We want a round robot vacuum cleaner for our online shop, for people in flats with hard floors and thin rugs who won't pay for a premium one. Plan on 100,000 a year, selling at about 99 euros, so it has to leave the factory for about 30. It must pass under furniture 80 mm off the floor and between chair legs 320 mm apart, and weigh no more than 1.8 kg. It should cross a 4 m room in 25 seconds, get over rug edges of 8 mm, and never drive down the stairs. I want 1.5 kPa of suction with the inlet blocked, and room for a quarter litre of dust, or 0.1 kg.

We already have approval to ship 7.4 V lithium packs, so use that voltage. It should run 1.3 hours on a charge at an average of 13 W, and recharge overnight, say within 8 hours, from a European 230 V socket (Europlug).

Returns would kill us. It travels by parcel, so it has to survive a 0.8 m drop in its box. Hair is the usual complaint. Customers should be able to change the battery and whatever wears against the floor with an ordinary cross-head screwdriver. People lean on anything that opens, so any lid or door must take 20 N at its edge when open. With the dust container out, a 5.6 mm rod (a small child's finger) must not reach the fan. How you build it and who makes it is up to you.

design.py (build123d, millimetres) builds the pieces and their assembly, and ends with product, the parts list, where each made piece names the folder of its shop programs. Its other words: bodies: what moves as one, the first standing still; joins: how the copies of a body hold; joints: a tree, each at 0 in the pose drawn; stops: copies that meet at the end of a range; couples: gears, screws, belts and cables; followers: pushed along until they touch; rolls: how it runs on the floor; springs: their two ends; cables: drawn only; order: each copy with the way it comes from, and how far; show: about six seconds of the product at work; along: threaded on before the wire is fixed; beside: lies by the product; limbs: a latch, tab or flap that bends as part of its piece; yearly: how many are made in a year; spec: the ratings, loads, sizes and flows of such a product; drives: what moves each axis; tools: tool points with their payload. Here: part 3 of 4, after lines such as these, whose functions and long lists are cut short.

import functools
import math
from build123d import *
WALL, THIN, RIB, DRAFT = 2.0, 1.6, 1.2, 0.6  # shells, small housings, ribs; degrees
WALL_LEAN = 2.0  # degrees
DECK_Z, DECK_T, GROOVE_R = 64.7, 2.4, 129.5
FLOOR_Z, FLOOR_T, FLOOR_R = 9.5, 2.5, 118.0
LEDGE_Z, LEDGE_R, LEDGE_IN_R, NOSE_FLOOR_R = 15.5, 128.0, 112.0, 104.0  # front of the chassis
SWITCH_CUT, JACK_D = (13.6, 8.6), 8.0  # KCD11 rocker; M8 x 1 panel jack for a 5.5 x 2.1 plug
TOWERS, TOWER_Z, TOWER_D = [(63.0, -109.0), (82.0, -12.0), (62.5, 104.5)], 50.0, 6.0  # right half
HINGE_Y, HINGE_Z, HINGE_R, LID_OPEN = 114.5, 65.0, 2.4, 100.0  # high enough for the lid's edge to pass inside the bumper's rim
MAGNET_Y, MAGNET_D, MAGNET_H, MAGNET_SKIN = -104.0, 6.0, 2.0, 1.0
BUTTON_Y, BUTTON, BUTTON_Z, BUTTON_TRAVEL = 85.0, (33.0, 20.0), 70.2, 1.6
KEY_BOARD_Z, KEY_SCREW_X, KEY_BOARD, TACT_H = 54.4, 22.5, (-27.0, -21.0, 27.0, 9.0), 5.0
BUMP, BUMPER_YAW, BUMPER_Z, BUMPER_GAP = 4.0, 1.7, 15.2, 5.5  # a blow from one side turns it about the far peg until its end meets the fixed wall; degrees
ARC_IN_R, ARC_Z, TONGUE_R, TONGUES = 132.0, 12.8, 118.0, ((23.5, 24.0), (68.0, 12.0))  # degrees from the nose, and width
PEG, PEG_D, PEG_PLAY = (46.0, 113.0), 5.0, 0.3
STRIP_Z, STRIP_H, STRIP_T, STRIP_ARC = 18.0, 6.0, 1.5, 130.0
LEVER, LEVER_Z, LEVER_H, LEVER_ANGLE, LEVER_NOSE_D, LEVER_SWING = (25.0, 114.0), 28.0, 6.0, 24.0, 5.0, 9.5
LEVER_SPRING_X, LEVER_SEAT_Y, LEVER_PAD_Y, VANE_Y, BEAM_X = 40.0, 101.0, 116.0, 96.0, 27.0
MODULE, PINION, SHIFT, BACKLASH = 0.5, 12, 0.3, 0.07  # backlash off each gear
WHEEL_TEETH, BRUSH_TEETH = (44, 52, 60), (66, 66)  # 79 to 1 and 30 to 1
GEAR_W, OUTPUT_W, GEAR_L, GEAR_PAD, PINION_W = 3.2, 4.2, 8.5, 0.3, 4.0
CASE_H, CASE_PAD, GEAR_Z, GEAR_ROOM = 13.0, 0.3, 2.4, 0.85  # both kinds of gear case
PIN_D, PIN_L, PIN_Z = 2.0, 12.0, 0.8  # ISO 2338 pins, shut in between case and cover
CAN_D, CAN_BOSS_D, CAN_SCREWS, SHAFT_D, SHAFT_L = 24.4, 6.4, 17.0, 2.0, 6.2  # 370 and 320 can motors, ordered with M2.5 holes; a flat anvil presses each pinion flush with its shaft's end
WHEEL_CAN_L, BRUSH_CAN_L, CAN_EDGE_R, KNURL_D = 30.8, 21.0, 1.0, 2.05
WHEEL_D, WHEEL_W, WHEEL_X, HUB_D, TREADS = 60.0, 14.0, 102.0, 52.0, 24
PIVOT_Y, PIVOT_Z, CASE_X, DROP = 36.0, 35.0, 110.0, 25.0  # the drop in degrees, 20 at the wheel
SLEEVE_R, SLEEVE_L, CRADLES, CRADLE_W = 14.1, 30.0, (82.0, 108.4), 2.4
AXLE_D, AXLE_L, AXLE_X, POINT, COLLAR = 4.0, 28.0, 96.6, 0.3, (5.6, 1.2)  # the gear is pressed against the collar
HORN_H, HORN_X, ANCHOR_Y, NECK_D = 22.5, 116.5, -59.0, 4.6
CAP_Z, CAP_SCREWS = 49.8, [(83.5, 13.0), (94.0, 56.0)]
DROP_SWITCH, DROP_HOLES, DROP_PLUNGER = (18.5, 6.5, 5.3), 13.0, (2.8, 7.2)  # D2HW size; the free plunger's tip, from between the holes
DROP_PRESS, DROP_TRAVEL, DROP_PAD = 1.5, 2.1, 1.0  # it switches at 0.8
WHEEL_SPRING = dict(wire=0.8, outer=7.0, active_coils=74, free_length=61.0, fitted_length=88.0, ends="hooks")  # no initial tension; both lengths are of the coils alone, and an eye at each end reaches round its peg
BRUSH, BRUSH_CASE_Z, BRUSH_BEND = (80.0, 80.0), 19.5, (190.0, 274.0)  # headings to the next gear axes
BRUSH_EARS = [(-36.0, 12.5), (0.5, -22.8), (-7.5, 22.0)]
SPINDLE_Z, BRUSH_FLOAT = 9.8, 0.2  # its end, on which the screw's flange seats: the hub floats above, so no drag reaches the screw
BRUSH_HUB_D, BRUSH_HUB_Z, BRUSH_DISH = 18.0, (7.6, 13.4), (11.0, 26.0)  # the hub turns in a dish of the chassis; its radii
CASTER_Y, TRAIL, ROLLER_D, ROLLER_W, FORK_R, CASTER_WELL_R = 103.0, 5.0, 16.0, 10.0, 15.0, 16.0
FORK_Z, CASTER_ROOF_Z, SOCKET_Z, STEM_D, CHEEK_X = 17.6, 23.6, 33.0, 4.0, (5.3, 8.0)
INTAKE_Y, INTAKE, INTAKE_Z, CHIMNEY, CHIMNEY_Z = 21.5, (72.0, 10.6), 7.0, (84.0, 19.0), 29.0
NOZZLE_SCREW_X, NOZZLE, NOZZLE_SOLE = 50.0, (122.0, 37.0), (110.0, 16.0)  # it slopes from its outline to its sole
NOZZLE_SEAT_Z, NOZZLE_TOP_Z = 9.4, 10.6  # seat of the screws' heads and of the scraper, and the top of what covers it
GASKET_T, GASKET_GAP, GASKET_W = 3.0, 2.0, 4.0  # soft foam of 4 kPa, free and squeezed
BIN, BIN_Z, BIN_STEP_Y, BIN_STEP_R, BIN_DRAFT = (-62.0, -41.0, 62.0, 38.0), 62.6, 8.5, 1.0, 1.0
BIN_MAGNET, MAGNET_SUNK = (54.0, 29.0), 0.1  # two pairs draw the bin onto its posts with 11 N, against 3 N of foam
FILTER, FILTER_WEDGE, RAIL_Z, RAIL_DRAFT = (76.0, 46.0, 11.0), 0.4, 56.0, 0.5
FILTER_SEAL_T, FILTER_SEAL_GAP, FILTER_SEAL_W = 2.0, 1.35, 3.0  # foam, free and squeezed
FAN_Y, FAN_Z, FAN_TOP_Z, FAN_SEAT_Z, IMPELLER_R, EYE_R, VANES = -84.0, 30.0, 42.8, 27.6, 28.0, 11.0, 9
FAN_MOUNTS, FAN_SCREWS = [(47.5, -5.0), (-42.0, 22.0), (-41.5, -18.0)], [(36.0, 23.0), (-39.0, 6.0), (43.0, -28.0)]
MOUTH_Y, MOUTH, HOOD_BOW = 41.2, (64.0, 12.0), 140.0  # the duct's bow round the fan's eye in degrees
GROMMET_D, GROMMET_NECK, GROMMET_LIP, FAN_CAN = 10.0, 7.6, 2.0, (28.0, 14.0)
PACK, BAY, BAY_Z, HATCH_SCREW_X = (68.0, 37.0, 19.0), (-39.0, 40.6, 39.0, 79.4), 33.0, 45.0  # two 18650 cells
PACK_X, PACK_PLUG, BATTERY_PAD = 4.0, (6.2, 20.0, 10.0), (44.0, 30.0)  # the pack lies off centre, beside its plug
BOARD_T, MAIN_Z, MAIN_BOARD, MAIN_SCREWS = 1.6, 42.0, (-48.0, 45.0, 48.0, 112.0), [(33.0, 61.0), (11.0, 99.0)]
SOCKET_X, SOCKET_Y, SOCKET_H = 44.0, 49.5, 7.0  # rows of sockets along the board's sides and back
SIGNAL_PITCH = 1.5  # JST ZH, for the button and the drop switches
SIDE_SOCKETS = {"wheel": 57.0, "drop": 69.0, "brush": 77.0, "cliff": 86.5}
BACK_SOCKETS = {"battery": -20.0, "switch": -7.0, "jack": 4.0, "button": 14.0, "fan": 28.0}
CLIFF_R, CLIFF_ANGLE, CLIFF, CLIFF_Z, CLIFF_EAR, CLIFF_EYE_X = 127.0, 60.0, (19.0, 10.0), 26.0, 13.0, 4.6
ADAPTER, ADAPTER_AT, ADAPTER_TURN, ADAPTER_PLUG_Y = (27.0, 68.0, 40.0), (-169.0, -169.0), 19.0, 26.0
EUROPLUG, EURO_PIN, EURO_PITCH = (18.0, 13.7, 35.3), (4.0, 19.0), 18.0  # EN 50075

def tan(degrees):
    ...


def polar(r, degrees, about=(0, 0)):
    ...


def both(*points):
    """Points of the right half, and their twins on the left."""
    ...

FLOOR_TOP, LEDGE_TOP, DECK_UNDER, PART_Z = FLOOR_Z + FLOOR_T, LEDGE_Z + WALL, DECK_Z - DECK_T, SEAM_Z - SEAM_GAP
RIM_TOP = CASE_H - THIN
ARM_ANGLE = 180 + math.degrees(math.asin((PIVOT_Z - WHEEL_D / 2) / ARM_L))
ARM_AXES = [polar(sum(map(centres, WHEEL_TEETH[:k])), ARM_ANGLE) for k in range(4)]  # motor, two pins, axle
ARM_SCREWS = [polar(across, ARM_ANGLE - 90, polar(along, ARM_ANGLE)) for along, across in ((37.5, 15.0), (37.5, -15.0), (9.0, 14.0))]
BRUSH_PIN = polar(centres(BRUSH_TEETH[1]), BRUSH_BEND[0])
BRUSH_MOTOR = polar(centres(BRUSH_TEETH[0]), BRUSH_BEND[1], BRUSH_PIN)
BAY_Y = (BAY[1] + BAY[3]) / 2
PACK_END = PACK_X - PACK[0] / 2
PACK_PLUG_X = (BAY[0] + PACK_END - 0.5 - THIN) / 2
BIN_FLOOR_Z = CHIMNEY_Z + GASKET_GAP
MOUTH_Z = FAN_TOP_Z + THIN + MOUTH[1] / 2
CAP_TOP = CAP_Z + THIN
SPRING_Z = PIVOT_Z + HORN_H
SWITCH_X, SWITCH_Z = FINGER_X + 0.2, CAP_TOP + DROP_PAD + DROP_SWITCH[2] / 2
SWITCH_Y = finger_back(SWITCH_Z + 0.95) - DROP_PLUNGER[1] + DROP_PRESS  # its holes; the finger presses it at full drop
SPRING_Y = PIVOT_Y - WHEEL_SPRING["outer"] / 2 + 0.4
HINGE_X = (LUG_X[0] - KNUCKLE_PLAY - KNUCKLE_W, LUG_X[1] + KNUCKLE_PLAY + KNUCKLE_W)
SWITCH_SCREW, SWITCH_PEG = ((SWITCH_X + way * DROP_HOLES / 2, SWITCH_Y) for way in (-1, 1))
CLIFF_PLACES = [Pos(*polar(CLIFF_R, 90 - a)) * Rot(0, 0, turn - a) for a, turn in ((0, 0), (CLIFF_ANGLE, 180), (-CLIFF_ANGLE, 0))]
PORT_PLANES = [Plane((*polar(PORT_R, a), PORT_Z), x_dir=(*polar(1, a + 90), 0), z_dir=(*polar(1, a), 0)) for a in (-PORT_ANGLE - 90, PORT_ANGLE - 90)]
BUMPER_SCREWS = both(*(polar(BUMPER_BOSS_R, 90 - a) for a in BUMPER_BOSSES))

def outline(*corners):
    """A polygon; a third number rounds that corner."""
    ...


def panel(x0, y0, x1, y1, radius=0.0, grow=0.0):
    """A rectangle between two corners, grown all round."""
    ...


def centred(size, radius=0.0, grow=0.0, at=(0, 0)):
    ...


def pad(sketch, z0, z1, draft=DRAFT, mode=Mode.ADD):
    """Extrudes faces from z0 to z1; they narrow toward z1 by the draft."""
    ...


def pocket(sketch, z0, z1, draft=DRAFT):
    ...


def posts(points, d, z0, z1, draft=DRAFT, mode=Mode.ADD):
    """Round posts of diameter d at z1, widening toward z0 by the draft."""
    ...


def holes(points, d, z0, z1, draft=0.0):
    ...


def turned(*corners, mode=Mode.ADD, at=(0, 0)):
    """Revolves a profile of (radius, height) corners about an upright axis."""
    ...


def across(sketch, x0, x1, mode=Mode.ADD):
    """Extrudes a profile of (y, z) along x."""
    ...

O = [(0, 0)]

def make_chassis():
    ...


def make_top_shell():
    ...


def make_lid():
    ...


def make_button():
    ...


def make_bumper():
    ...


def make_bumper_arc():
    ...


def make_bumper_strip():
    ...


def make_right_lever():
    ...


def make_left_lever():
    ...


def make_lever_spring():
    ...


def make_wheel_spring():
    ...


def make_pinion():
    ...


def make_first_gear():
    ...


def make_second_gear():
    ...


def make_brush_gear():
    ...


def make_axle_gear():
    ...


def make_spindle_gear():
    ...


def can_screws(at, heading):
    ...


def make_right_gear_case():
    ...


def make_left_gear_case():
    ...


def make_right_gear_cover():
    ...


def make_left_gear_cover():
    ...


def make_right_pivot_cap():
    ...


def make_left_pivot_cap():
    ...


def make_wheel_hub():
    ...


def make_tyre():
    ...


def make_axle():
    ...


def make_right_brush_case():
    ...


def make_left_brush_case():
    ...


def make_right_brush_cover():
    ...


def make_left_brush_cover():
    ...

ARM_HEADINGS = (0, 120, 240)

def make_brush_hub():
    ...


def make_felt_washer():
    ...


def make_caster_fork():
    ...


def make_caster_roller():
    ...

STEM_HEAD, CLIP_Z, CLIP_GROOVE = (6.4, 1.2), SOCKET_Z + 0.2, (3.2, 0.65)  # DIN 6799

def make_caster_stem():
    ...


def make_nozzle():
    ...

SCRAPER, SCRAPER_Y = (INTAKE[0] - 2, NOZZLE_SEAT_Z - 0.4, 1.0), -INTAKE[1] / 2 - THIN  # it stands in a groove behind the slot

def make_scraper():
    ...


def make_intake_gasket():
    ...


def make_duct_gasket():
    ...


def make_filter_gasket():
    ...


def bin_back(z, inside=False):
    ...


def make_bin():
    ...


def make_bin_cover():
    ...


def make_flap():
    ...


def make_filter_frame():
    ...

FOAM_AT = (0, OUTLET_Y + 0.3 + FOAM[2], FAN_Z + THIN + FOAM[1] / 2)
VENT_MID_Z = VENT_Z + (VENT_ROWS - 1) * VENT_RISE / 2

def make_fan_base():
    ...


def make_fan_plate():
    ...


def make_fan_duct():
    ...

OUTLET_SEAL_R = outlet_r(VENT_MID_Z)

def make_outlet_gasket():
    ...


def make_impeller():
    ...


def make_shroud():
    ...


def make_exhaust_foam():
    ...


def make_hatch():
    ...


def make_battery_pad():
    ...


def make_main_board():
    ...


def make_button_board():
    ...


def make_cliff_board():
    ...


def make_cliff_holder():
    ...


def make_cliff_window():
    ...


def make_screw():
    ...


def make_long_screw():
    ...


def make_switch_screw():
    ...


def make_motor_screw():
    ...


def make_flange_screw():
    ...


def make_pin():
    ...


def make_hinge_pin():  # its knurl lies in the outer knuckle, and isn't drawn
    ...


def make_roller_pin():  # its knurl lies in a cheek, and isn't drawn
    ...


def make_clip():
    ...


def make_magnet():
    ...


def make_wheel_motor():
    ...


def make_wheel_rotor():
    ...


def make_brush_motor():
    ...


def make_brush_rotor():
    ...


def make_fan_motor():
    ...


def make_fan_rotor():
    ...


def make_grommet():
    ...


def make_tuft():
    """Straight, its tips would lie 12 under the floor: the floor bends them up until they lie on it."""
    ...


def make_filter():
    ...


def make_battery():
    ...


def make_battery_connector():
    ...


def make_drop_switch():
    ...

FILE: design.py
def make_drop_plunger():
    x, tip = DROP_PLUNGER
    with BuildPart() as plunger:
        pad(panel(x - 0.95, DROP_TRAVEL - 1, x + 0.95, tip), -0.95, 0.95, 0)
    return plunger.part


def make_tact_switch():
    with BuildPart() as switch:
        pad(centred((6, 6)), 0, 3.3, 0)
        holes(O, 3.6, 3.3, 0.6)
    return switch.part


def make_tact_plunger():
    with BuildPart() as plunger:
        posts(O, 3.5, 0.6 + BUTTON_TRAVEL, TACT_H, 0)
    return plunger.part


def make_light_barrier():
    with BuildPart() as barrier:
        pad(centred((6.4, 13.2)), 0, -10.8, 0)
        pocket(centred((7, 5)), -2.6, -11, 0)
    return barrier.part


def make_rocker_switch():
    w, h = SWITCH_CUT[0] - 0.2, SWITCH_CUT[1] - 0.2
    with BuildPart() as switch:
        pad(centred((15, 10.5), 0.8), 0, 1.2, 0)
        pad(centred((w - 2.4, h)), 0, -8.5, 0)
        for side in (1, -1):  # spring catches
            extrude(Plane.XZ * outline(*((side * x, z) for x, z in ((w / 2 - 1.3, -8.5), (w / 2 - 0.4, -8.5), (w / 2 + 0.6, -1.8), (w / 2, -1.8), (w / 2, -0.3), (w / 2 - 0.6, -0.3), (w / 2 - 0.6, -7), (w / 2 - 1.3, -7)))), 2.5, both=True)
        extrude(Plane.XZ * outline((-5, 1.2), (5, 1.2), (5, 2.8), (0, 1.8), (-5, 1.5)), 3.4, both=True)
        pad([centred((0.5, 3), at=(x, 0)) for x in (-2.5, 2.5)], -8.5, -12, 0)
    return switch.part


def make_jack():
    with BuildPart() as jack:
        turned((0, -13), (3.25, -13), (3.25, -8), (JACK_D / 2, -8), (JACK_D / 2, 0), (5, 0), (5, 2), (2.9, 2), (2.9, -7), (1, -7), (1, 1), (0, 1))
    return jack.part


def make_jack_nut():
    with BuildPart() as nut:
        with BuildSketch():
            RegularPolygon(13 / 2, 6, major_radius=False)
            Circle(JACK_D / 2, mode=Mode.SUBTRACT)
        extrude(amount=4)
    return nut.part


PIN_ZS = [ADAPTER[2] / 2 + way * EURO_PITCH / 2 for way in (1, -1)]
PIN_SLEEVE = 10.0


def make_adapter():
    thick, length, high = ADAPTER
    reach, wide, tall = EUROPLUG
    mid = high / 2
    with BuildPart() as adapter:
        across(panel(-ADAPTER_PLUG_Y, 0, length - ADAPTER_PLUG_Y, high, 5), -thick, 0)
        fillet(adapter.faces().sort_by(Axis.X)[0].edges(), 4.5)
        fillet(adapter.faces().sort_by(Axis.X)[-1].edges(), 1)
        across(outline((0, mid - tall / 2, 1), (wide / 2, mid - tall / 2 + 4.6, 1), (wide / 2, mid + tall / 2 - 4.6, 1), (0, mid + tall / 2, 1),
                       (-wide / 2, mid + tall / 2 - 4.6, 1), (-wide / 2, mid - tall / 2 + 4.6, 1)), 0, reach)
        with Locations(*(Plane.YZ.offset(reach + PIN_SLEEVE / 2) * Pos(0, z) for z in PIN_ZS)):
            Cylinder(EURO_PIN[0] / 2 - 0.1, PIN_SLEEVE)
        with BuildSketch(Plane.YZ.offset(-9)):  # seam of the two shells
            add(panel(-ADAPTER_PLUG_Y, 0, length - ADAPTER_PLUG_Y, high, 5, 1))
            add(panel(-ADAPTER_PLUG_Y, 0, length - ADAPTER_PLUG_Y, high, 5, -0.4), mode=Mode.SUBTRACT)
        extrude(amount=0.5, mode=Mode.SUBTRACT)
        with Locations(Plane.XZ.offset(ADAPTER_PLUG_Y - length - 7) * Pos(-thick / 2, 12)):  # the cord's sleeve
            Cone(2.4, 4, 14)
    return adapter.part


def make_adapter_pin():
    with BuildPart() as pin:
        turned((0, 0), (EURO_PIN[0] / 2, 0), (EURO_PIN[0] / 2, EURO_PIN[1] - PIN_SLEEVE, 1.8), (0, EURO_PIN[1] - PIN_SLEEVE))
    return pin.part


def make_barrel_plug():
    with BuildPart() as plug:
        turned((0, 0), (2.4, 0), (3.6, 13), (4.6, 14), (4.8, 29, 4), (0, 29))
        for z in (2.5, 5, 7.5, 10):  # grooves that let the sleeve bend
            turned((1.9 + 0.06 * z, z), (5, z), (5, z + 1), (1.9 + 0.06 * z, z + 1), mode=Mode.SUBTRACT)
        with Locations(Plane.YZ * Pos(0, 23.5)):
            Cylinder(4.4, 9, align=(Align.CENTER, Align.CENTER, Align.MIN))
    return plug.part


def make_plug_barrel():
    with BuildPart() as barrel:
        posts(O, 5.5, 0, 10, 0)
        holes(O, 2.1, 2, 10)
    return barrel.part


# ---------------------------------------------------------------- places
SIDES = {"right": 1, "left": -1}
FLIP = Rot(180, 0, 0)


def arm(side, point=(0, 0), z=0.0):
    """A place in a wheel module, from the pivot; z runs outboard."""
    return Plane((side * CASE_X, PIVOT_Y, PIVOT_Z), x_dir=(0, side, 0), z_dir=(side, 0, 0)).location * Pos(side * point[0], point[1], z)


def brush(side, point=(0, 0), z=0.0):
    """A place in a brush drive, from the spindle and the case's underside."""
    return Pos(side * (BRUSH[0] + point[0]), BRUSH[1] + point[1], BRUSH_CASE_Z + z)


def in_mesh(side, axes, teeth):
    """The turn of each gear of a train that puts its teeth in the gaps of the one before."""
    turns = [0.0]
    for (x0, y0), (x1, y1), wheel in zip(axes, axes[1:], teeth):
        heading = math.degrees(math.atan2(y1 - y0, side * (x1 - x0)))
        turns.append(heading + 180 - (180 - PINION * (heading - turns[-1])) / wheel)
    return [Rot(0, 0, turn) for turn in turns]


def at(place):
    return [round(v, 3) for v in place.position]


ARM_TURNS = {side: in_mesh(side, ARM_AXES, WHEEL_TEETH) for side in (1, -1)}
BRUSH_TURNS = {side: in_mesh(side, [BRUSH_MOTOR, BRUSH_PIN, (0, 0)], BRUSH_TEETH) for side in (1, -1)}
BRUSH_TURNS[1][2] *= Rot(0, 0, -6 * 360 / BRUSH_TEETH[1])
UPPER_GEAR_Z = GEAR_Z + GEAR_L - GEAR_PAD
FAN = Pos(0, FAN_Y)
ADAPTER_PLACE = Pos(*ADAPTER_AT) * Rot(0, 0, ADAPTER_TURN)
PLUG_PLACE = Plane((-186, -45, 52), x_dir=(-0.45, -0.78, 0.42), z_dir=(0.68, 0, 0.73)).location
FILTER_PLACE = Pos(0, bin_back(FLOOR_TOP + THIN, True), FLOOR_TOP + THIN) * Rot(BIN_DRAFT - 90, 0, 0) * Pos(0, -FILTER[1] / 2, FILTER_SEAL_GAP)

if __name__ == "__main__":
    screw, long_screw, flange_screw, motor_screw, pin, pinion = make_screw(), make_long_screw(), make_flange_screw(), make_motor_screw(), make_pin(), make_pinion()
    wheel_motor, wheel_rotor, brush_motor, brush_rotor = make_wheel_motor(), make_wheel_rotor(), make_brush_motor(), make_brush_rotor()
    first_gear, second_gear, axle_gear, brush_gear, spindle_gear = make_first_gear(), make_second_gear(), make_axle_gear(), make_brush_gear(), make_spindle_gear()
    axle, hub, tyre, wheel_spring, lever_spring = make_axle(), make_wheel_hub(), make_tyre(), make_wheel_spring(), make_lever_spring()
    drop_switch, drop_plunger, barrier, magnet, grommet = make_drop_switch(), make_drop_plunger(), make_light_barrier(), make_magnet(), make_grommet()
    brush_hub, tuft, felt, adapter_pin, hinge_pin = make_brush_hub(), make_tuft(), make_felt_washer(), make_adapter_pin(), make_hinge_pin()
    cliff_window, cliff_holder, cliff_board, switch_screw = make_cliff_window(), make_cliff_holder(), make_cliff_board(), make_switch_screw()
    sides = (1, -1)
    switch_places = [Pos(side * SWITCH_X, SWITCH_Y, SWITCH_Z) * Rot(0, 90 - 90 * side, 0) for side in sides]
    assembly = Compound(children=[
        Location() * make_chassis(),  # Chassis-1
        Location() * make_top_shell(),  # Top shell-1
        Location() * make_lid(),  # Lid-1
        *[Plane((side * HINGE_X[1], HINGE_Y, HINGE_Z), z_dir=(-side, 0, 0)).location * hinge_pin for side in sides],  # Hinge pin
        *[Pos(0, MAGNET_Y, z) * magnet for z in (DECK_Z + 0.2, DECK_Z - MAGNET_SKIN - MAGNET_H)],  # Magnet
        *[Pos(x, y, z) * magnet for z in (BIN_FLOOR_Z + MAGNET_SUNK, BIN_FLOOR_Z - MAGNET_SUNK - MAGNET_H) for x, y in both(BIN_MAGNET)],  # Magnet
        Pos(0, BUTTON_Y) * make_button(),  # Button-1
        Pos(0, BUTTON_Y, KEY_BOARD_Z) * make_button_board(),  # Button board-1
        Pos(0, BUTTON_Y, KEY_BOARD_Z + BOARD_T) * make_tact_switch(),  # Tact switch-1
        Pos(0, BUTTON_Y, KEY_BOARD_Z + BOARD_T) * make_tact_plunger(),  # Tact plunger-1
        Location() * make_bumper(),  # Bumper-1
        Location() * make_bumper_arc(),  # Bumper arc-1
        Pos(0, 0, STRIP_Z) * make_bumper_strip(),  # Bumper strip-1
        Pos(*LEVER, LEVER_Z) * make_right_lever(),  # Right lever-1
        Pos(-LEVER[0], LEVER[1], LEVER_Z) * make_left_lever(),  # Left lever-1
        *[Pos(x, y, LEVER_Z) * Rot(-90, 0, 0) * lever_spring for x, y in both((LEVER_SPRING_X, LEVER_SEAT_Y))],  # Lever spring
        arm(1) * make_right_gear_case(),  # Right gear case-1
        arm(-1) * make_left_gear_case(),  # Left gear case-1
        arm(1) * make_right_gear_cover(),  # Right gear cover-1
        arm(-1) * make_left_gear_cover(),  # Left gear cover-1
        *[arm(side) * Rot(0, 0, side * (ARM_ANGLE - 180)) * wheel_motor for side in sides],  # Wheel motor
        *[arm(side) * wheel_rotor for side in sides],  # Wheel motor rotor
        *[arm(side, z=SHAFT_L) * FLIP * pinion for side in sides],  # Pinion
        *[arm(side, axis, PIN_Z) * pin for side in sides for axis in ARM_AXES[1:3]],  # Pin
        *[arm(side, ARM_AXES[1], GEAR_Z) * ARM_TURNS[side][1] * first_gear for side in sides],  # First gear
        *[arm(side, ARM_AXES[2], UPPER_GEAR_Z) * ARM_TURNS[side][2] * FLIP * second_gear for side in sides],  # Second gear
        *[arm(side, ARM_AXES[3], GEAR_Z) * ARM_TURNS[side][3] * axle_gear for side in sides],  # Axle gear
        *[arm(side, ARM_AXES[3], AXLE_X - CASE_X) * axle for side in sides],  # Axle
        *[arm(side, ARM_AXES[3], WHEEL_X - CASE_X) * hub for side in sides],  # Wheel hub
        *[arm(side, ARM_AXES[3], WHEEL_X - CASE_X) * tyre for side in sides],  # Tyre
        Location() * make_right_pivot_cap(),  # Right pivot cap-1
        Location() * make_left_pivot_cap(),  # Left pivot cap-1
        *[Pos(side * HORN_X, SPRING_Y, SPRING_Z) * Rot(90, 0, 0) * wheel_spring for side in sides],  # Wheel spring
        *[place * drop_switch for place in switch_places],  # Drop switch
        *[place * drop_plunger for place in switch_places],  # Drop plunger
        *[Pos(x, y, SWITCH_Z + DROP_SWITCH[2] / 2) * switch_screw for x, y in both(SWITCH_SCREW)],  # Switch screw
        brush(1) * make_right_brush_case(),  # Right brush case-1
        brush(-1) * make_left_brush_case(),  # Left brush case-1
        brush(1) * make_right_brush_cover(),  # Right brush cover-1
        brush(-1) * make_left_brush_cover(),  # Left brush cover-1
        *[brush(side, BRUSH_MOTOR, CASE_H) * Rot(0, 0, side * (BRUSH_BEND[1] - 270) + 90) * FLIP * brush_motor for side in sides],  # Brush motor
        *[brush(side, BRUSH_MOTOR, CASE_H) * FLIP * brush_rotor for side in sides],  # Brush motor rotor
        *[brush(side, BRUSH_MOTOR, CASE_H - SHAFT_L) * pinion for side in sides],  # Pinion
        *[brush(side, BRUSH_PIN, PIN_Z) * pin for side in sides],  # Pin
        *[brush(side, BRUSH_PIN, UPPER_GEAR_Z) * BRUSH_TURNS[side][1] * FLIP * brush_gear for side in sides],  # Brush gear
        *[brush(side, z=GEAR_Z) * BRUSH_TURNS[side][2] * spindle_gear for side in sides],  # Spindle gear
        *[Pos(side * BRUSH[0], BRUSH[1], BRUSH_HUB_Z[1]) * felt for side in sides],  # Felt washer
        *[Pos(side * BRUSH[0], BRUSH[1]) * BRUSH_TURNS[side][2] * brush_hub for side in sides],  # Side brush
        *[Pos(side * BRUSH[0], BRUSH[1]) * BRUSH_TURNS[side][2] * Rot(0, 0, a) * tuft for side in sides for a in ARM_HEADINGS],  # Bristle tuft
        Pos(0, CASTER_Y) * make_caster_fork(),  # Caster fork-1
        Pos(0, CASTER_Y) * make_caster_stem(),  # Caster stem-1
        Pos(0, CASTER_Y, CLIP_Z) * make_clip(),  # Clip-1
        Pos(0, CASTER_Y - TRAIL, ROLLER_D / 2) * Rot(0, 90, 0) * make_caster_roller(),  # Caster roller-1
        Pos(-CHEEK_X[1], CASTER_Y - TRAIL, ROLLER_D / 2) * Rot(0, 90, 0) * make_roller_pin(),  # Roller pin-1
        Pos(0, INTAKE_Y) * make_nozzle(),  # Nozzle-1
        Pos(0, INTAKE_Y + SCRAPER_Y, NOZZLE_SEAT_Z - SCRAPER[1] / 2) * Rot(90, 0, 0) * make_scraper(),  # Scraper-1
        Pos(0, INTAKE_Y, CHIMNEY_Z) * make_intake_gasket(),  # Intake gasket-1
        Location() * make_bin(),  # Bin-1
        Location() * make_bin_cover(),  # Bin cover-1
        Location() * make_flap(),  # Flap-1
        FILTER_PLACE * make_filter_frame(),  # Filter frame-1
        FILTER_PLACE * Pos(0, 0, FILTER[2] - RIB - 7) * make_filter(),  # Filter-1
        FILTER_PLACE * Pos(0, 0, -FILTER_SEAL_T) * make_filter_gasket(),  # Filter gasket-1
        FAN * make_fan_base(),  # Fan base-1
        FAN * make_fan_plate(),  # Fan plate-1
        FAN * make_fan_duct(),  # Fan duct-1
        FAN * make_impeller(),  # Impeller-1

        FAN * make_shroud(),  # Impeller shroud-1
        FAN * Pos(0, 0, FAN_SEAT_Z) * make_fan_motor(),  # Fan motor-1
        FAN * Pos(0, 0, FAN_SEAT_Z) * make_fan_rotor(),  # Fan motor rotor-1
        FAN * Pos(*FOAM_AT) * Rot(90, 0, 0) * make_exhaust_foam(),  # Exhaust foam-1
        FAN * Pos(0, MOUTH_Y, MOUTH_Z) * Rot(BIN_DRAFT - 90, 0, 0) * make_duct_gasket(),  # Duct gasket-1
        Pos(0, -OUTLET_SEAL_R, VENT_MID_Z) * Rot(-WALL_LEAN, 0, 0) * Pos(0, OUTLET_SEAL_R) * make_outlet_gasket(),  # Outlet gasket-1
        *[FAN * Pos(x, y, FAN_Z) * grommet for x, y in FAN_MOUNTS],  # Grommet
        Pos(PACK_X, BAY_Y, FLOOR_TOP + PACK[2] / 2) * make_battery(),  # Battery-1
        Pos(PACK_PLUG_X, BAY_Y, FLOOR_TOP) * make_battery_connector(),  # Battery connector-1
        Pos(PACK_X, BAY_Y, BAY_Z - GASKET_T) * make_battery_pad(),  # Battery pad-1
        Location() * make_hatch(),  # Battery hatch-1
        Pos(0, 0, MAIN_Z) * make_main_board(),  # Main board-1
        *[Pos(x, y, MAIN_Z) * barrier for x, y in both((BEAM_X, VANE_Y))],  # Bumper sensor
        *[place * cliff_window for place in CLIFF_PLACES],  # Cliff window
        *[place * cliff_holder for place in CLIFF_PLACES],  # Cliff holder
        *[place * Pos(0, 0, CLIFF_Z) * cliff_board for place in CLIFF_PLACES],  # Cliff board
        PORT_PLANES[0].location * make_rocker_switch(),  # Power switch-1
        PORT_PLANES[1].location * make_jack(),  # Charging jack-1
        PORT_PLANES[1].location * Pos(0, 0, -THIN - 4.1) * make_jack_nut(),  # Jack nut-1
        *[Pos(x, y, TOWER_Z - WALL) * FLIP * long_screw for x, y in both(*TOWERS)],  # Long screw
        *[brush(side, ear, CASE_H) * long_screw for side in sides for ear in BRUSH_EARS],  # Long screw
        *[place * Pos(CLIFF_EAR, 0, CLIFF_Z + BOARD_T) * long_screw for place in CLIFF_PLACES],  # Long screw
        *[arm(side, point, CASE_H) * screw for side in sides for point in ARM_SCREWS],  # Screw
        *[Pos(side * x, y, CAP_TOP) * screw for side in sides for x, y in CAP_SCREWS],  # Screw
        *[FAN * Pos(x, y, FAN_TOP_Z + THIN) * screw for x, y in FAN_SCREWS],  # Screw
        *[Pos(x, y, MAIN_Z + BOARD_T) * screw for x, y in both(*MAIN_SCREWS)],  # Screw
        *[Pos(x, y, KEY_BOARD_Z) * FLIP * screw for x, y in both((KEY_SCREW_X, BUTTON_Y))],  # Screw
        *[Pos(x, y, ARC_Z) * FLIP * screw for x, y in BUMPER_SCREWS],  # Screw
        *[Pos(x, y, NOZZLE_SEAT_Z) * FLIP * screw for x, y in both((NOZZLE_SCREW_X, INTAKE_Y))],  # Screw
        *[Pos(x, y, FLOOR_Z) * FLIP * screw for x, y in both((HATCH_SCREW_X, BAY_Y))],  # Screw
        *[Pos(x, y, SPRING_Z + 0.6) * flange_screw for x, y in both((HORN_X, ANCHOR_Y))],  # Flange screw
        *[Pos(x, y, LEVER_Z + LEVER_H / 2 + 0.3) * flange_screw for x, y in both(LEVER)],  # Flange screw
        *[FAN * Pos(x, y, FAN_Z + THIN + GROMMET_LIP - 0.3) * flange_screw for x, y in FAN_MOUNTS],  # Flange screw
        *[Pos(x, y, SPINDLE_Z) * FLIP * flange_screw for x, y in both(BRUSH)],  # Flange screw
        *[arm(side, (0, HORN_H), RIM_TOP) * flange_screw for side in sides],  # Flange screw
        *[arm(side, point, THIN) * motor_screw for side in sides for point in can_screws((0, 0), ARM_ANGLE)],  # Motor screw
        *[brush(side, point, RIM_TOP) * FLIP * motor_screw for side in sides for point in can_screws(BRUSH_MOTOR, BRUSH_BEND[1])],  # Motor screw
        *[FAN * Pos(x, y, FAN_SEAT_Z + THIN) * motor_screw for x, y in can_screws((0, 0), 0)],  # Motor screw
        ADAPTER_PLACE * make_adapter(),  # Adapter-1
        *[ADAPTER_PLACE * Pos(EUROPLUG[0] + PIN_SLEEVE, 0, z) * Rot(0, 90, 0) * adapter_pin for z in PIN_ZS],  # Adapter pin
        PLUG_PLACE * make_barrel_plug(),  # Barrel plug-1
        PLUG_PLACE * Pos(9, 0, 23.5) * Rot(0, 90, 0) * make_plug_barrel(),  # Plug barrel-1
    ])

# ---------------------------------------------------------------- product
UP, DOWN, FORWARD, BACK = [0, 0, 1], [0, 0, -1], [0, 1, 0], [0, -1, 0]
WHITE, BLACK, NATURAL = "#efece6 plastic", "#1b1b1d plastic", "#e6e8e4 plastic"


def copies(name, first, last=None):
    return [f"{name}-{k}" for k in range(first, (last or first) + 1)]


def put(names, way=UP, travel=60):
    return {"put": [names] if isinstance(names, str) else names, "from": list(way), "travel": travel}


def made(material, finish, *names, **more):
    return {name: {"folder": name.lower().replace(" ", "_"), "material": material, "finish": finish, **more} for name in names}


def bought(name, finish, grams, **more):
    return {"bought": name, "finish": finish, "grams": grams, **more}


def lead(d, colours, *points, bodies=()):
    """Wires of diameter d, one of each colour, that run side by side through points; the first points may ride on moving bodies."""
    points, colours = [Vector(*point) for point in points], colours.split()
    steps = [b - a for a, b in zip(points, points[1:])]
    ways = [(a / a.dot(a) + b / b.dot(b)).normalized() for a, b in zip(steps[:1] + steps, steps + steps[-1:])]  # along the arc through each point and its neighbours
    radius = d / 2 / math.sin(math.pi / len(colours)) if colours[1:] else 0
    frames, beside = [], Vector(0.6, 0.8, 0)
    for point, way in zip(points, ways):
        beside = (beside - way * beside.dot(way)).normalized()
        frames.append(Plane(point, x_dir=beside, z_dir=way).location)
    return [{"d": d, "finish": f"{colour} plastic", "through": [[bodies[k] if k < len(bodies) else "frame", at(frame * Pos(*polar(radius, 360 * n / len(colours)))), [round(v, 3) for v in way]]
                                                                 for k, (frame, way) in enumerate(zip(frames, ways))]} for n, colour in enumerate(colours)]


def wheel_module(name, side, k):
    out, back, Name = [side, 0, 0], [-side, 0, 0], name.title()
    return {"group": f"{name} wheel module", "steps": [
        {"put": [f"{Name} gear case-1"]}, put([f"Wheel motor-{k}", f"Wheel motor rotor-{k}"], back), put(copies("Motor screw", 2 * k - 1, 2 * k), out, 20), put(f"Pinion-{k}", out, 20),
        put(copies("Pin", 2 * k - 1, 2 * k), out, 20), {"group": f"{name} axle", "steps": [{"put": [f"Axle-{k}"]}, put(f"Axle gear-{k}", out, 20)]}, put(f"@{name} axle", out, 40),
        put(f"First gear-{k}", out, 20), put(f"Second gear-{k}", out, 20), put(f"{Name} gear cover-1", out, 20), put(copies("Screw", 3 * k - 2, 3 * k), out, 20),
        {"group": f"{name} wheel", "steps": [{"put": [f"Wheel hub-{k}"]}, put(f"Tyre-{k}", out, 20)]}, put(f"@{name} wheel", back)]}


def brush_drive(name, k):
    Name = name.title()
    return [{"group": f"{name} brush top", "steps": [{"put": [f"{Name} brush cover-1"]}, put([f"Brush motor-{k}", f"Brush motor rotor-{k}"], UP, 20),
                                                     put(copies("Motor screw", 2 * k + 3, 2 * k + 4), DOWN, 20), put(f"Pinion-{k + 2}", DOWN, 20)]},
            {"group": f"{name} brush drive", "steps": [{"put": [f"{Name} brush case-1"]}, put(f"Pin-{k + 4}", UP, 20), put(f"Spindle gear-{k}", UP, 40), put(f"Brush gear-{k}", UP, 20),
                                                       put(f"@{name} brush top", UP, 20)]},
            put(f"@{name} brush drive"), put(copies("Long screw", 3 * k + 4, 3 * k + 6))]


TAPPED_CAN = [{"male": False, "d": 2.5, "pitch": 0.45, "from": [0, y, 0], "to": [0, y, -3.2]} for y in (CAN_SCREWS / 2, -CAN_SCREWS / 2)]
WHEEL_MOTOR = "brushed DC motor RK-370 7.4 V 1.5 W 5500 rpm with knurled shaft, Hall encoder and suppression capacitor"
BRUSH_CAN = "brushed DC motor RF-320 7.4 V 0.5 W 4500 rpm with knurled shaft and suppression capacitor"
FAN_MOTOR = "brushless DC motor 2814 with driver and knurled shaft 7.4 V 6.5 W 15000 rpm"
DROP_UNIT = "long-stroke microswitch with pin plunger, two holes on 13 centres, 0.1 A"
TACT_UNIT = "long-travel tactile switch 6 x 6 x 5 with rubber stem, 1.6 N at 1.3 mm"
WALL_ADAPTER = "wall adapter 230 V to 12 V 0.6 A, class II, Europlug"
DC_PLUG = "angled DC plug 5.5 x 2.1 on the adapter's cord"

YAW_SLIDE = round(PEG[0] * tan(BUMPER_YAW), 2)

bodies = {"frame": ["Chassis-1"], "lid": ["Lid-1", "Magnet-1", *copies("Hinge pin", 1, 2)], "button": ["Button-1"], "tact plunger": ["Tact plunger-1"],
          "bumper": ["Bumper-1", "Bumper arc-1", "Bumper strip-1", *copies("Screw", 20, 23)],
          "caster": ["Caster fork-1", "Caster stem-1", "Clip-1", "Roller pin-1"], "caster roller": ["Caster roller-1"],
          "bin": ["Bin-1", "Bin cover-1", "Flap-1", "Filter frame-1", "Filter-1", "Filter gasket-1", *copies("Magnet", 3, 4)], "fan": ["Impeller-1", "Impeller shroud-1", "Fan motor rotor-1"]}
joints = [
    {"name": "lid", "type": "hinge", "on": "frame", "moves": "lid", "at": [0, HINGE_Y, HINGE_Z], "axis": [-1, 0, 0], "range": [0, LID_OPEN]},
    {"name": "button", "type": "slide", "on": "frame", "moves": "button", "at": [0, BUTTON_Y, DECK_Z], "axis": DOWN, "range": [0, BUTTON_TRAVEL]},
    {"name": "tact plunger", "type": "slide", "on": "frame", "moves": "tact plunger", "at": [0, BUTTON_Y, KEY_BOARD_Z + 4.4], "axis": DOWN, "range": [0, BUTTON_TRAVEL]},
    {"name": "bumper", "type": "turn-slide", "on": "frame", "moves": "bumper", "at": [0, PEG[1], LEDGE_Z], "axis": BACK, "about": UP,
     "range": {"slide": [0, BUMP], "turn": [-BUMPER_YAW, BUMPER_YAW]}, "after": {"bumper.slide": YAW_SLIDE}},
    {"name": "caster swivel", "type": "hinge", "on": "frame", "moves": "caster", "at": [0, CASTER_Y, CASTER_ROOF_Z + 5], "axis": UP},
    {"name": "caster roller", "type": "hinge", "on": "caster", "moves": "caster roller", "at": [0, CASTER_Y - TRAIL, ROLLER_D / 2], "axis": [-1, 0, 0]},
    {"name": "bin", "type": "slide", "on": "frame", "moves": "bin", "at": [0, 0, 40], "axis": UP, "range": [0, 60], "after": {"lid": LID_OPEN}, "comes_out": True,
     "holds_by": "hand"},  # a hand lifts it out; in use its two pairs of magnets hold it down
    {"name": "fan", "type": "hinge", "on": "frame", "moves": "fan", "at": [0, FAN_Y, FAN_SEAT_Z], "axis": DOWN}]
stops = [{"joint": "lid", "at": 0, "between": ["Lid-1", "Top shell-1"]}, {"joint": "lid", "at": LID_OPEN, "between": ["Lid-1", "Top shell-1"]},
         {"joint": "button", "at": 0, "between": ["Button-1", "Top shell-1"]}, {"joint": "button", "at": BUTTON_TRAVEL, "between": ["Button-1", "Button board-1"]},
         {"joint": "bumper.slide", "at": 0, "between": ["Bumper arc-1", "Chassis-1"]}, {"joint": "bumper.slide", "at": BUMP, "between": ["Bumper arc-1", "Chassis-1"]},
         {"joint": "bin", "at": 0, "between": ["Bin-1", "Chassis-1"]}]
joins = [["Hinge pin-1", "Lid-1", "press"], ["Hinge pin-2", "Lid-1", "press"], ["Magnet-1", "Lid-1", "glue"], ["Magnet-2", "Top shell-1", "glue"],
         ["Tact switch-1", "Button board-1", "solder"], ["Bumper strip-1", "Bumper-1", "glue"], ["Caster stem-1", "Caster fork-1", "press"], ["Roller pin-1", "Caster fork-1", "press"],
         ["Clip-1", "Caster stem-1", "snap"], ["Scraper-1", "Nozzle-1", "glue"], ["Intake gasket-1", "Chassis-1", "glue"], ["Duct gasket-1", "Fan duct-1", "glue"],
         ["Outlet gasket-1", "Fan plate-1", "glue"], ["Outlet gasket-1", "Fan base-1", "glue"],
         ["Battery pad-1", "Chassis-1", "glue"], ["Bin cover-1", "Bin-1", "snap"], ["Flap-1", "Bin-1", "glue"], ["Filter-1", "Filter frame-1", "glue"],
         ["Filter gasket-1", "Filter frame-1", "glue"], *([magnet, "Bin-1", "glue"] for magnet in copies("Magnet", 3, 4)), *([magnet, "Chassis-1", "glue"] for magnet in copies("Magnet", 5, 6)),
         ["Impeller-1", "Fan motor rotor-1", "press"], ["Power switch-1", "Chassis-1", "snap"], ["Battery connector-1", "Battery hatch-1", "rests"],
         ["Fan duct-1", "Fan plate-1", "weld"], ["Impeller shroud-1", "Impeller-1", "weld"]]  # ultrasonic; the ridges that melt in the seams aren't drawn
followers = [{"joint": "tact plunger", "between": ["Tact plunger-1", "Button-1"], "toward": -1}]
drives = [{"joint": "fan", "by": ["Fan motor-1", "Fan motor rotor-1"], "rated": 0.004, "peak": 0.008, "speed": 90000}]
couples, springs, cables = [], [], []

for k, (name, side) in enumerate(SIDES.items(), 1):
    Name, module, forward = name.title(), f"{name} module", [-1, 0, 0]
    bodies |= {module: [f"{Name} gear case-1", f"{Name} gear cover-1", f"Wheel motor-{k}", *copies("Pin", 2 * k - 1, 2 * k), *copies("Screw", 3 * k - 2, 3 * k), *copies("Motor screw", 2 * k - 1, 2 * k),
                        f"Flange screw-{9 + k}"],
               f"{name} wheel": [f"Wheel hub-{k}", f"Tyre-{k}", f"Axle-{k}", f"Axle gear-{k}"], f"{name} second gear": [f"Second gear-{k}"], f"{name} first gear": [f"First gear-{k}"],
               f"{name} wheel rotor": [f"Wheel motor rotor-{k}", f"Pinion-{k}"], f"{name} drop plunger": [f"Drop plunger-{k}"],
               f"{name} brush": [f"Spindle gear-{k}", f"Side brush-{k}", f"Felt washer-{k}", *copies("Bristle tuft", 3 * k - 2, 3 * k), f"Flange screw-{7 + k}"],
               f"{name} brush gear": [f"Brush gear-{k}"], f"{name} brush rotor": [f"Brush motor rotor-{k}", f"Pinion-{k + 2}"], f"{name} lever": [f"{Name} lever-1"]}
    joints += [{"name": f"{name} suspension", "type": "hinge", "on": "frame", "moves": module, "at": [side * sum(CRADLES) / 2, PIVOT_Y, PIVOT_Z], "axis": [1, 0, 0], "range": [0, DROP], "lifted": True},
               *({"name": f"{name} {part}", "type": "hinge", "on": module, "moves": f"{name} {part}", "at": at(arm(side, axis, CASE_H / 2)), "axis": forward}
                 for part, axis in zip(("wheel rotor", "first gear", "second gear", "wheel"), ARM_AXES)),
               *({"name": f"{name} {part}", "type": "hinge", "on": "frame", "moves": f"{name} {part}", "at": at(brush(side, axis, CASE_H / 2)), "axis": [0, 0, side]}
                 for part, axis in (("brush rotor", BRUSH_MOTOR), ("brush gear", BRUSH_PIN), ("brush", (0, 0)))),
               {"name": f"{name} lever", "type": "hinge", "on": "frame", "moves": f"{name} lever", "at": [side * LEVER[0], LEVER[1], LEVER_Z], "axis": [0, 0, -side], "range": [0, LEVER_SWING]},
               {"name": f"{name} drop plunger", "type": "slide", "on": "frame", "moves": f"{name} drop plunger", "at": [side * (SWITCH_X + DROP_PLUNGER[0]), SWITCH_Y + 2.5, SWITCH_Z], "axis": BACK, "range": [0, DROP_TRAVEL]}]
    stops += [{"joint": f"{name} suspension", "at": angle, "between": [f"{Name} gear case-1", f"{Name} pivot cap-1"]} for angle in (0, DROP)]
    couples += [{"follows": f"{name} {follower}", "drive": f"{name} {driver}", "ratio": -teeth / PINION, "between": pair} for follower, driver, teeth, pair in (
        ("second gear", "wheel", WHEEL_TEETH[2], [f"Second gear-{k}", f"Axle gear-{k}"]), ("first gear", "second gear", WHEEL_TEETH[1], [f"First gear-{k}", f"Second gear-{k}"]),
        ("wheel rotor", "first gear", WHEEL_TEETH[0], [f"Pinion-{k}", f"First gear-{k}"]), ("brush gear", "brush", BRUSH_TEETH[1], [f"Brush gear-{k}", f"Spindle gear-{k}"]),
        ("brush rotor", "brush gear", BRUSH_TEETH[0], [f"Pinion-{k + 2}", f"Brush gear-{k}"]))]
    followers += [{"joint": f"{name} lever", "between": [f"{Name} lever-1", "Bumper-1"], "toward": -1},
                  {"joint": f"{name} drop plunger", "between": [f"Drop plunger-{k}", f"{Name} gear case-1"], "toward": -1}]
    springs += [{"copy": f"Wheel spring-{k}", "from": [module, [side * HORN_X, SPRING_Y, SPRING_Z]], "to": ["frame", [side * HORN_X, SPRING_Y - WHEEL_SPRING["fitted_length"], SPRING_Z]]},
                {"copy": f"Lever spring-{k}", "from": ["frame", [side * LEVER_SPRING_X, LEVER_SEAT_Y, LEVER_Z]], "to": [f"{name} lever", [side * LEVER_SPRING_X, LEVER_PAD_Y, LEVER_Z]]}]
    drives += [{"joint": f"{name} wheel", "by": [f"Wheel motor-{k}", f"Wheel motor rotor-{k}"], "rated": 0.04, "peak": 0.15, "speed": 415},
               {"joint": f"{name} brush", "by": [f"Brush motor-{k}", f"Brush motor rotor-{k}"], "rated": 0.02, "peak": 0.05, "speed": 890}]
    joins += [[f"Pinion-{k}", f"Wheel motor rotor-{k}", "press"], [f"Pinion-{k + 2}", f"Brush motor rotor-{k}", "press"], [f"Axle-{k}", f"Axle gear-{k}", "press"], [f"Axle-{k}", f"Wheel hub-{k}", "press"],
              [f"Tyre-{k}", f"Wheel hub-{k}", "overmould"], [f"Bumper sensor-{k}", "Main board-1", "solder"],
              *([tuft, f"Side brush-{k}", "overmould"] for tuft in copies("Bristle tuft", 3 * k - 2, 3 * k))]

# Rails: PACK 7.4 V 2.6 Ah, 3 A through fuse F1 and the power switch; CHARGE 12 V 0.6 A from the jack to charger U3; 3V3 0.1 A from regulator U2.
# While U1 is awake, Q1 gives FAN (7.4 V 1.2 A) and Q2 gives SENSORS (3.3 V 0.03 A); asleep, with these off and the bridges asleep too, the robot draws under 0.2 mA.
# Wheel motors: one bridge each of U6 and U7, which brake, keep their own dead time and chop at 0.27 A (0.16 N m at the wheel); Hall encoders: U1, both by the 6-way wheel leads.
# Brush motors: the other bridges of U6 and U7, two wires each. They chop at 0.18 A (0.6 W in a jammed motor), and U1 reads their shunts to stop or reverse a jammed brush.
# Fan, 1.2 A: its own driver, fed from FAN, speed and tacho from U1, 4-way lead. Drop switches: U1, 2-way leads; they halt all drives.
# Cliff sensors, 3-way leads: Q4 pulses their lamps, and U1 takes only the difference between lamp on and off as floor, so sunlight or a broken lead reads as a drop.
# Bumper sensors: on the main board. Button and lamps: U1, 4-way lead.
# At a cliff the bridges short the wheel motors, then reverse them. The power switch cuts all drives.
# U1 lets a wheel run backward only over floor that the robot has just crossed.
# U1 reads the jack's voltage through R28 and R29, and starts no drive while the adapter is plugged in.
# What U1 does is up to its firmware, which is no part of this design
# Battery and power switch take JST XH plugs, button and drop switches ZH, the rest PH, so that no lead fits its neighbour's socket.
# Each lead ends in a JST plug, and is sleeved where it is soldered to a tag; plugs and sleeves aren't drawn
PLUG_Z = MAIN_Z + BOARD_T + SOCKET_H


def into(x, y):
    """The last points of a lead that comes down into its socket."""
    return (x, y, PLUG_Z), (x, y, PLUG_Z - 1)


for k, (name, s) in enumerate(SIDES.items(), 1):
    x, y = s * SOCKET_X, SIDE_SOCKETS
    cliff = at(CLIFF_PLACES[k] * Pos(0, 0, CLIFF_Z + BOARD_T))
    tags = [polar(8.5, BRUSH_BEND[1] + turn, (BRUSH[0] + BRUSH_MOTOR[0], BRUSH[1] + BRUSH_MOTOR[1])) for turn in (0, 180)]
    tag_z = BRUSH_CASE_Z + CASE_H + BRUSH_CAN_L + 2
    cables += lead(1, "red black grey orange yellow green", (s * 75.6, 36.8, 44.5), (s * 75.6, 37.5, 49), (s * 74, 45, 55), (s * 66, 53, 58), (s * 50, y["wheel"], 58.5), *into(x, y["wheel"]), bodies=[f"{name} module"] * 2)
    for leg, gap, colour in ((-4, 1, "yellow"), (0, -1, "black")):
        cables += lead(1, colour, (s * (SWITCH_X + leg), SWITCH_Y - 5, SWITCH_Z), (s * (SWITCH_X + leg - 3.5), 17.2, 58.5 + gap), (s * 88, 18.5, 59.5 + gap), (s * (82 - gap), 28, 59), (s * (80 - gap), 46, 59),
                       (s * (70 - gap), 70, 59.5), (s * 50, y["drop"] + gap, 59), *into(x, y["drop"] + gap * SIGNAL_PITCH / 2))
    for tag, gap, colour in zip(tags, (-1, 1), ("red", "black")):
        cables += lead(1.2, colour, (s * tag[0], tag[1], tag_z), (s * (tag[0] - 4), tag[1] + 3, tag_z + 0.6), (s * 53, 73 + gap, 56.4), (s * 48, y["brush"] + gap, 56), *into(x, y["brush"] + gap))
    cables += lead(0.9, "red white black", (cliff[0], cliff[1], CLIFF_Z + 4), (cliff[0], cliff[1], 35), (s * 103, 70, 42), (s * 80, 82, 45), (s * 58, y["cliff"], 52), (s * 48, y["cliff"], 57), *into(x, y["cliff"]))
for plane, s, socket, depth in ((PORT_PLANES[0], -1, "switch", 11), (PORT_PLANES[1], 1, "jack", 13)):
    for gap, colour in ((1.25, "red"), (-1.25, "black")):
        x, z = BACK_SOCKETS[socket] + s * gap, 59.8 + 0.6 * gap
        cables += lead(1.4, colour, at(plane.location * Pos(2 * gap, 0, -depth)), (s * 115.2, -44.5 + s * 1.2 * gap, 40 + gap), (s * 110, -50, 45 + gap), (s * 92, -50, 50 + gap), (s * 76, -38, 55 + gap),
                       (s * 71, -10, z), (s * 71, 33, z), (s * 68.6, 40, z), (s * 62, 42.4, z), (s * 54, 42.5, z), (x + s * 16, 42.9, z), (x + s * 12, 43, z), (x + s * 2, 47.5, 57), *into(x, SOCKET_Y))
CORD_HEAP = [(-194, -73, 3), (-180, -54, 3), (-165, -45, 10), (-157, -41, 30), (-162, -49, 53), (-175, -56, 51), (-187, -54, 40), (-200, -49, 38), (-216, -44, 31), (-224, -30, 18), (-218, -16, 11),
             (-201, -9, 9), (-185, -8, 8), (-165, -4, 6), (-147, -9, 3), (-143, -34, 3), (-152, -47, 3), (-160, -50, 9), (-160, -49, 29), (-158, -31, 42), (-151, -20, 27), (-147, -26, 12),
             (-153, -39, 8), (-156, -48, 23), (-150, -43, 38), (-143, -31, 41), (-144, -19, 24), (-156, -19, 13), (-170, -30, 6), (-176, -40, 14), (-188, -48, 26), (-193, -47, 36)]
cables += [
    *lead(1.2, "red black blue yellow", (11, FAN_Y + 8.6, 20), (20, -68, 20), (45, -56, 22), (68, -48, 30), (72, -30, 44), (71.2, 0, 54), (71.2, 18, 55.5), (71.2, 33, 56), (68.8, 40.4, 56.5),
          (62, 43.2, 56.5), (40, 43.5, 56.5), (BACK_SOCKETS["fan"] + 2, 47.5, 56), *into(BACK_SOCKETS["fan"], SOCKET_Y)),
    *lead(1.3, "red white black", (PACK_END - 0.4, 61, 25.5), (PACK_PLUG_X + 1, 67, 26.5), (PACK_PLUG_X, 72, 26.5), (PACK_PLUG_X, 76.8, 21.8), (PACK_PLUG_X, 72, 17), (PACK_PLUG_X, BAY_Y + PACK_PLUG[1] / 2, 17)),
    *lead(1.3, "red white black", (PACK_PLUG_X, BAY_Y - PACK_PLUG[1] / 2, 17), (PACK_PLUG_X, 48.5, 17.2), (PACK_PLUG_X, 44.4, 23), (-33.6, 44.6, 34), (-30, 42.7, 41), (-29, 42.7, 51), (-26.5, 44.2, 57), (-21.8, 48, 56.6), *into(BACK_SOCKETS["battery"], SOCKET_Y)),
    *lead(0.9, "red white black", (0, CLIFF_R, CLIFF_Z + 4), (0, CLIFF_R, 35), (0, 123, 43), (0, 116, MAIN_Z + 4), (0, MAIN_BOARD[3] - 1, MAIN_Z + 4)),
    *lead(0.9, "red white green black", (0, BUTTON_Y + KEY_BOARD[1] + 2, 58), (-1, 61, 58), (-10, 56.5, 55), (-18, 63, 51), (-17, 82, 49.5), (0, 92, 49.5), (16, 80, 49.5), (17, 64, 52),
          (15.5, 55, 57.5), *into(BACK_SOCKETS["button"], SOCKET_Y)),  # the loop lets the shell lie aside while it is plugged in
    *lead(2.8, "black", at(ADAPTER_PLACE * Pos(-ADAPTER[0] / 2, ADAPTER[1] - ADAPTER_PLUG_Y + 14, 12)), at(ADAPTER_PLACE * Pos(-ADAPTER[0] / 2, ADAPTER[1] - ADAPTER_PLUG_Y + 24, 10)),
          *CORD_HEAP, at(PLUG_PLACE * Pos(0, 0, -6)), at(PLUG_PLACE))]

order = [
    {"put": ["Chassis-1"]},
    {"group": "caster", "steps": [{"put": ["Caster fork-1"]}, put("Caster stem-1", DOWN, 40), put("Caster roller-1", DOWN, 20), put("Roller pin-1", [1, 0, 0], 30)]},
    put("@caster", DOWN, 40), {"put": ["Clip-1"], "path": [[-8, 0, 0], [0, 0, 40]]},
    put(copies("Cliff window", 1, 3)), put(copies("Cliff holder", 1, 3)), put(copies("Cliff board", 1, 3)), put(copies("Long screw", 13, 15)),
    {"group": "nozzle", "steps": [{"put": ["Nozzle-1"]}, put("Scraper-1", DOWN, 20)]}, put("@nozzle", DOWN, 30), put(copies("Screw", 24, 25), DOWN, 20), put("Intake gasket-1"), put(copies("Magnet", 5, 6)),
    put("Power switch-1", PORT_PLANES[0].z_dir, 30), put("Charging jack-1", PORT_PLANES[1].z_dir, 30), {"put": ["Jack nut-1"], "path": [list(PORT_PLANES[1].z_dir * -12), [0, 0, 40]]},
    *brush_drive("right", 1), *brush_drive("left", 2),
    wheel_module("right", 1, 1), put("@right wheel module", UP, 70), wheel_module("left", -1, 2), put("@left wheel module", UP, 70),
    put(["Right pivot cap-1", "Left pivot cap-1"]), put(copies("Screw", 7, 10)), put(["Drop switch-1", "Drop plunger-1"]), put(["Drop switch-2", "Drop plunger-2"]),
    put(copies("Switch screw", 1, 2)), put("Wheel spring-1", [1, 0, 0], 40), put("Flange screw-10", [1, 0, 0], 40), put("Wheel spring-2", [-1, 0, 0], 40), put("Flange screw-11", [-1, 0, 0], 40),
    put(copies("Flange screw", 1, 2)),
    {"group": "impeller", "steps": [{"put": ["Impeller-1"]}, put("Impeller shroud-1", UP, 20)]},
    {"group": "fan top", "steps": [{"put": ["Fan plate-1"]}, put("Fan duct-1", UP, 20), put("Duct gasket-1", FORWARD, 20)]},
    {"group": "fan", "steps": [{"put": ["Fan base-1"]}, put(copies("Grommet", 1, 3), DOWN, 20), put(["Fan motor-1", "Fan motor rotor-1"], DOWN, 30), put(copies("Motor screw", 9, 10), UP, 30),
                               put("@impeller", UP, 30), put("Exhaust foam-1", UP, 30), put("@fan top", UP, 30), put(copies("Screw", 11, 13), UP, 30), put("Outlet gasket-1", BACK, 20)]},
    put("@fan"), put(copies("Flange screw", 5, 7)),
    put("Battery connector-1", DOWN, 40),  # its lead goes up through the bay's roof before the board covers it
    put(["Right lever-1", "Left lever-1"]), put(copies("Flange screw", 3, 4)), put(copies("Lever spring", 1, 2)),
    {"group": "main board", "steps": [{"put": ["Main board-1"]}, put(copies("Bumper sensor", 1, 2), DOWN, 20)]}, put("@main board"), put(copies("Screw", 14, 17)),
    {"group": "button board", "steps": [{"put": ["Button board-1"]}, put(["Tact switch-1", "Tact plunger-1"], UP, 20)]},
    {"group": "lid", "steps": [{"put": ["Lid-1"]}, put("Magnet-1", DOWN, 20)]},
    {"group": "top", "steps": [{"put": ["Top shell-1"]}, put("Magnet-2", DOWN), put("Button-1", DOWN), put("@button board", DOWN), put(copies("Screw", 18, 19), DOWN)]},
    put("@top"), put(copies("Long screw", 1, 6), DOWN),
    {"group": "filter", "steps": [{"put": ["Filter frame-1"]}, put("Filter-1", FILTER_PLACE.z_axis.direction * -1, 20), put("Filter gasket-1", FILTER_PLACE.z_axis.direction * -1, 20)]},
    {"group": "bin", "steps": [{"put": ["Bin-1"]}, put(copies("Magnet", 3, 4), DOWN, 30), put("Flap-1"), put("@filter"), put("Bin cover-1", UP, 20)]}, put("@bin"),
    put("@lid", UP, 20), put("Hinge pin-1", [1, 0, 0], 120), put("Hinge pin-2", [-1, 0, 0], 120),
    {"group": "bumper", "steps": [{"put": ["Bumper-1"]}, put("Bumper strip-1", FORWARD, 100)]}, put("@bumper", FORWARD, 140), put("Bumper arc-1", DOWN, 20), put(copies("Screw", 20, 23), DOWN, 20),
    put("Battery pad-1", DOWN, 40), put("Battery-1", DOWN, 40), put("Battery hatch-1", DOWN, 20), put(copies("Screw", 26, 27), DOWN, 20),
    put(copies("Felt washer", 1, 2), DOWN, 20),
    *(step for k, name in enumerate(SIDES, 1) for step in ({"group": f"{name} brush", "steps": [{"put": copies("Bristle tuft", 3 * k - 2, 3 * k)}, put(f"Side brush-{k}", UP, 20)]}, put(f"@{name} brush", DOWN, 20))),
    put(copies("Flange screw", 8, 9), DOWN, 20), put(["Adapter-1", *copies("Adapter pin", 1, 2)]), put(["Barrel plug-1", "Plug barrel-1"])]

product = {
    "name": "Robot vacuum cleaner",
    "yearly": 100000,
    "pieces": {
        **made("ABS", WHITE, "Top shell", "Lid", "Bumper"),
        **made("ABS", BLACK, "Chassis", "Bumper arc", "Battery hatch", "Nozzle", "Fan base", "Fan plate", "Fan duct", "Cliff holder", "Filter frame"),
        **made("PC-ABS", "grey plastic", "Impeller", "Impeller shroud"),
        **made("ABS", "clear", "Bin", "Bin cover"),  # its clear grade, MABS
        **made("PC", "#b4b0ac plastic", "Button"),
        **made("PC", "#2a0c10 plastic", "Cliff window"),  # dyed to pass infrared and stop daylight
        **made("TPU", "dark grey plastic", "Side brush"),
        **made("acetal (POM)", BLACK, "Right lever", "Left lever", "Caster fork"),
        **made("acetal (POM)", NATURAL, "First gear", "Axle gear", "Spindle gear"),
        **made("PA6", "#cfe0e6 plastic", "Second gear", "Brush gear"),
        **made("PA6", NATURAL, "Caster roller"),
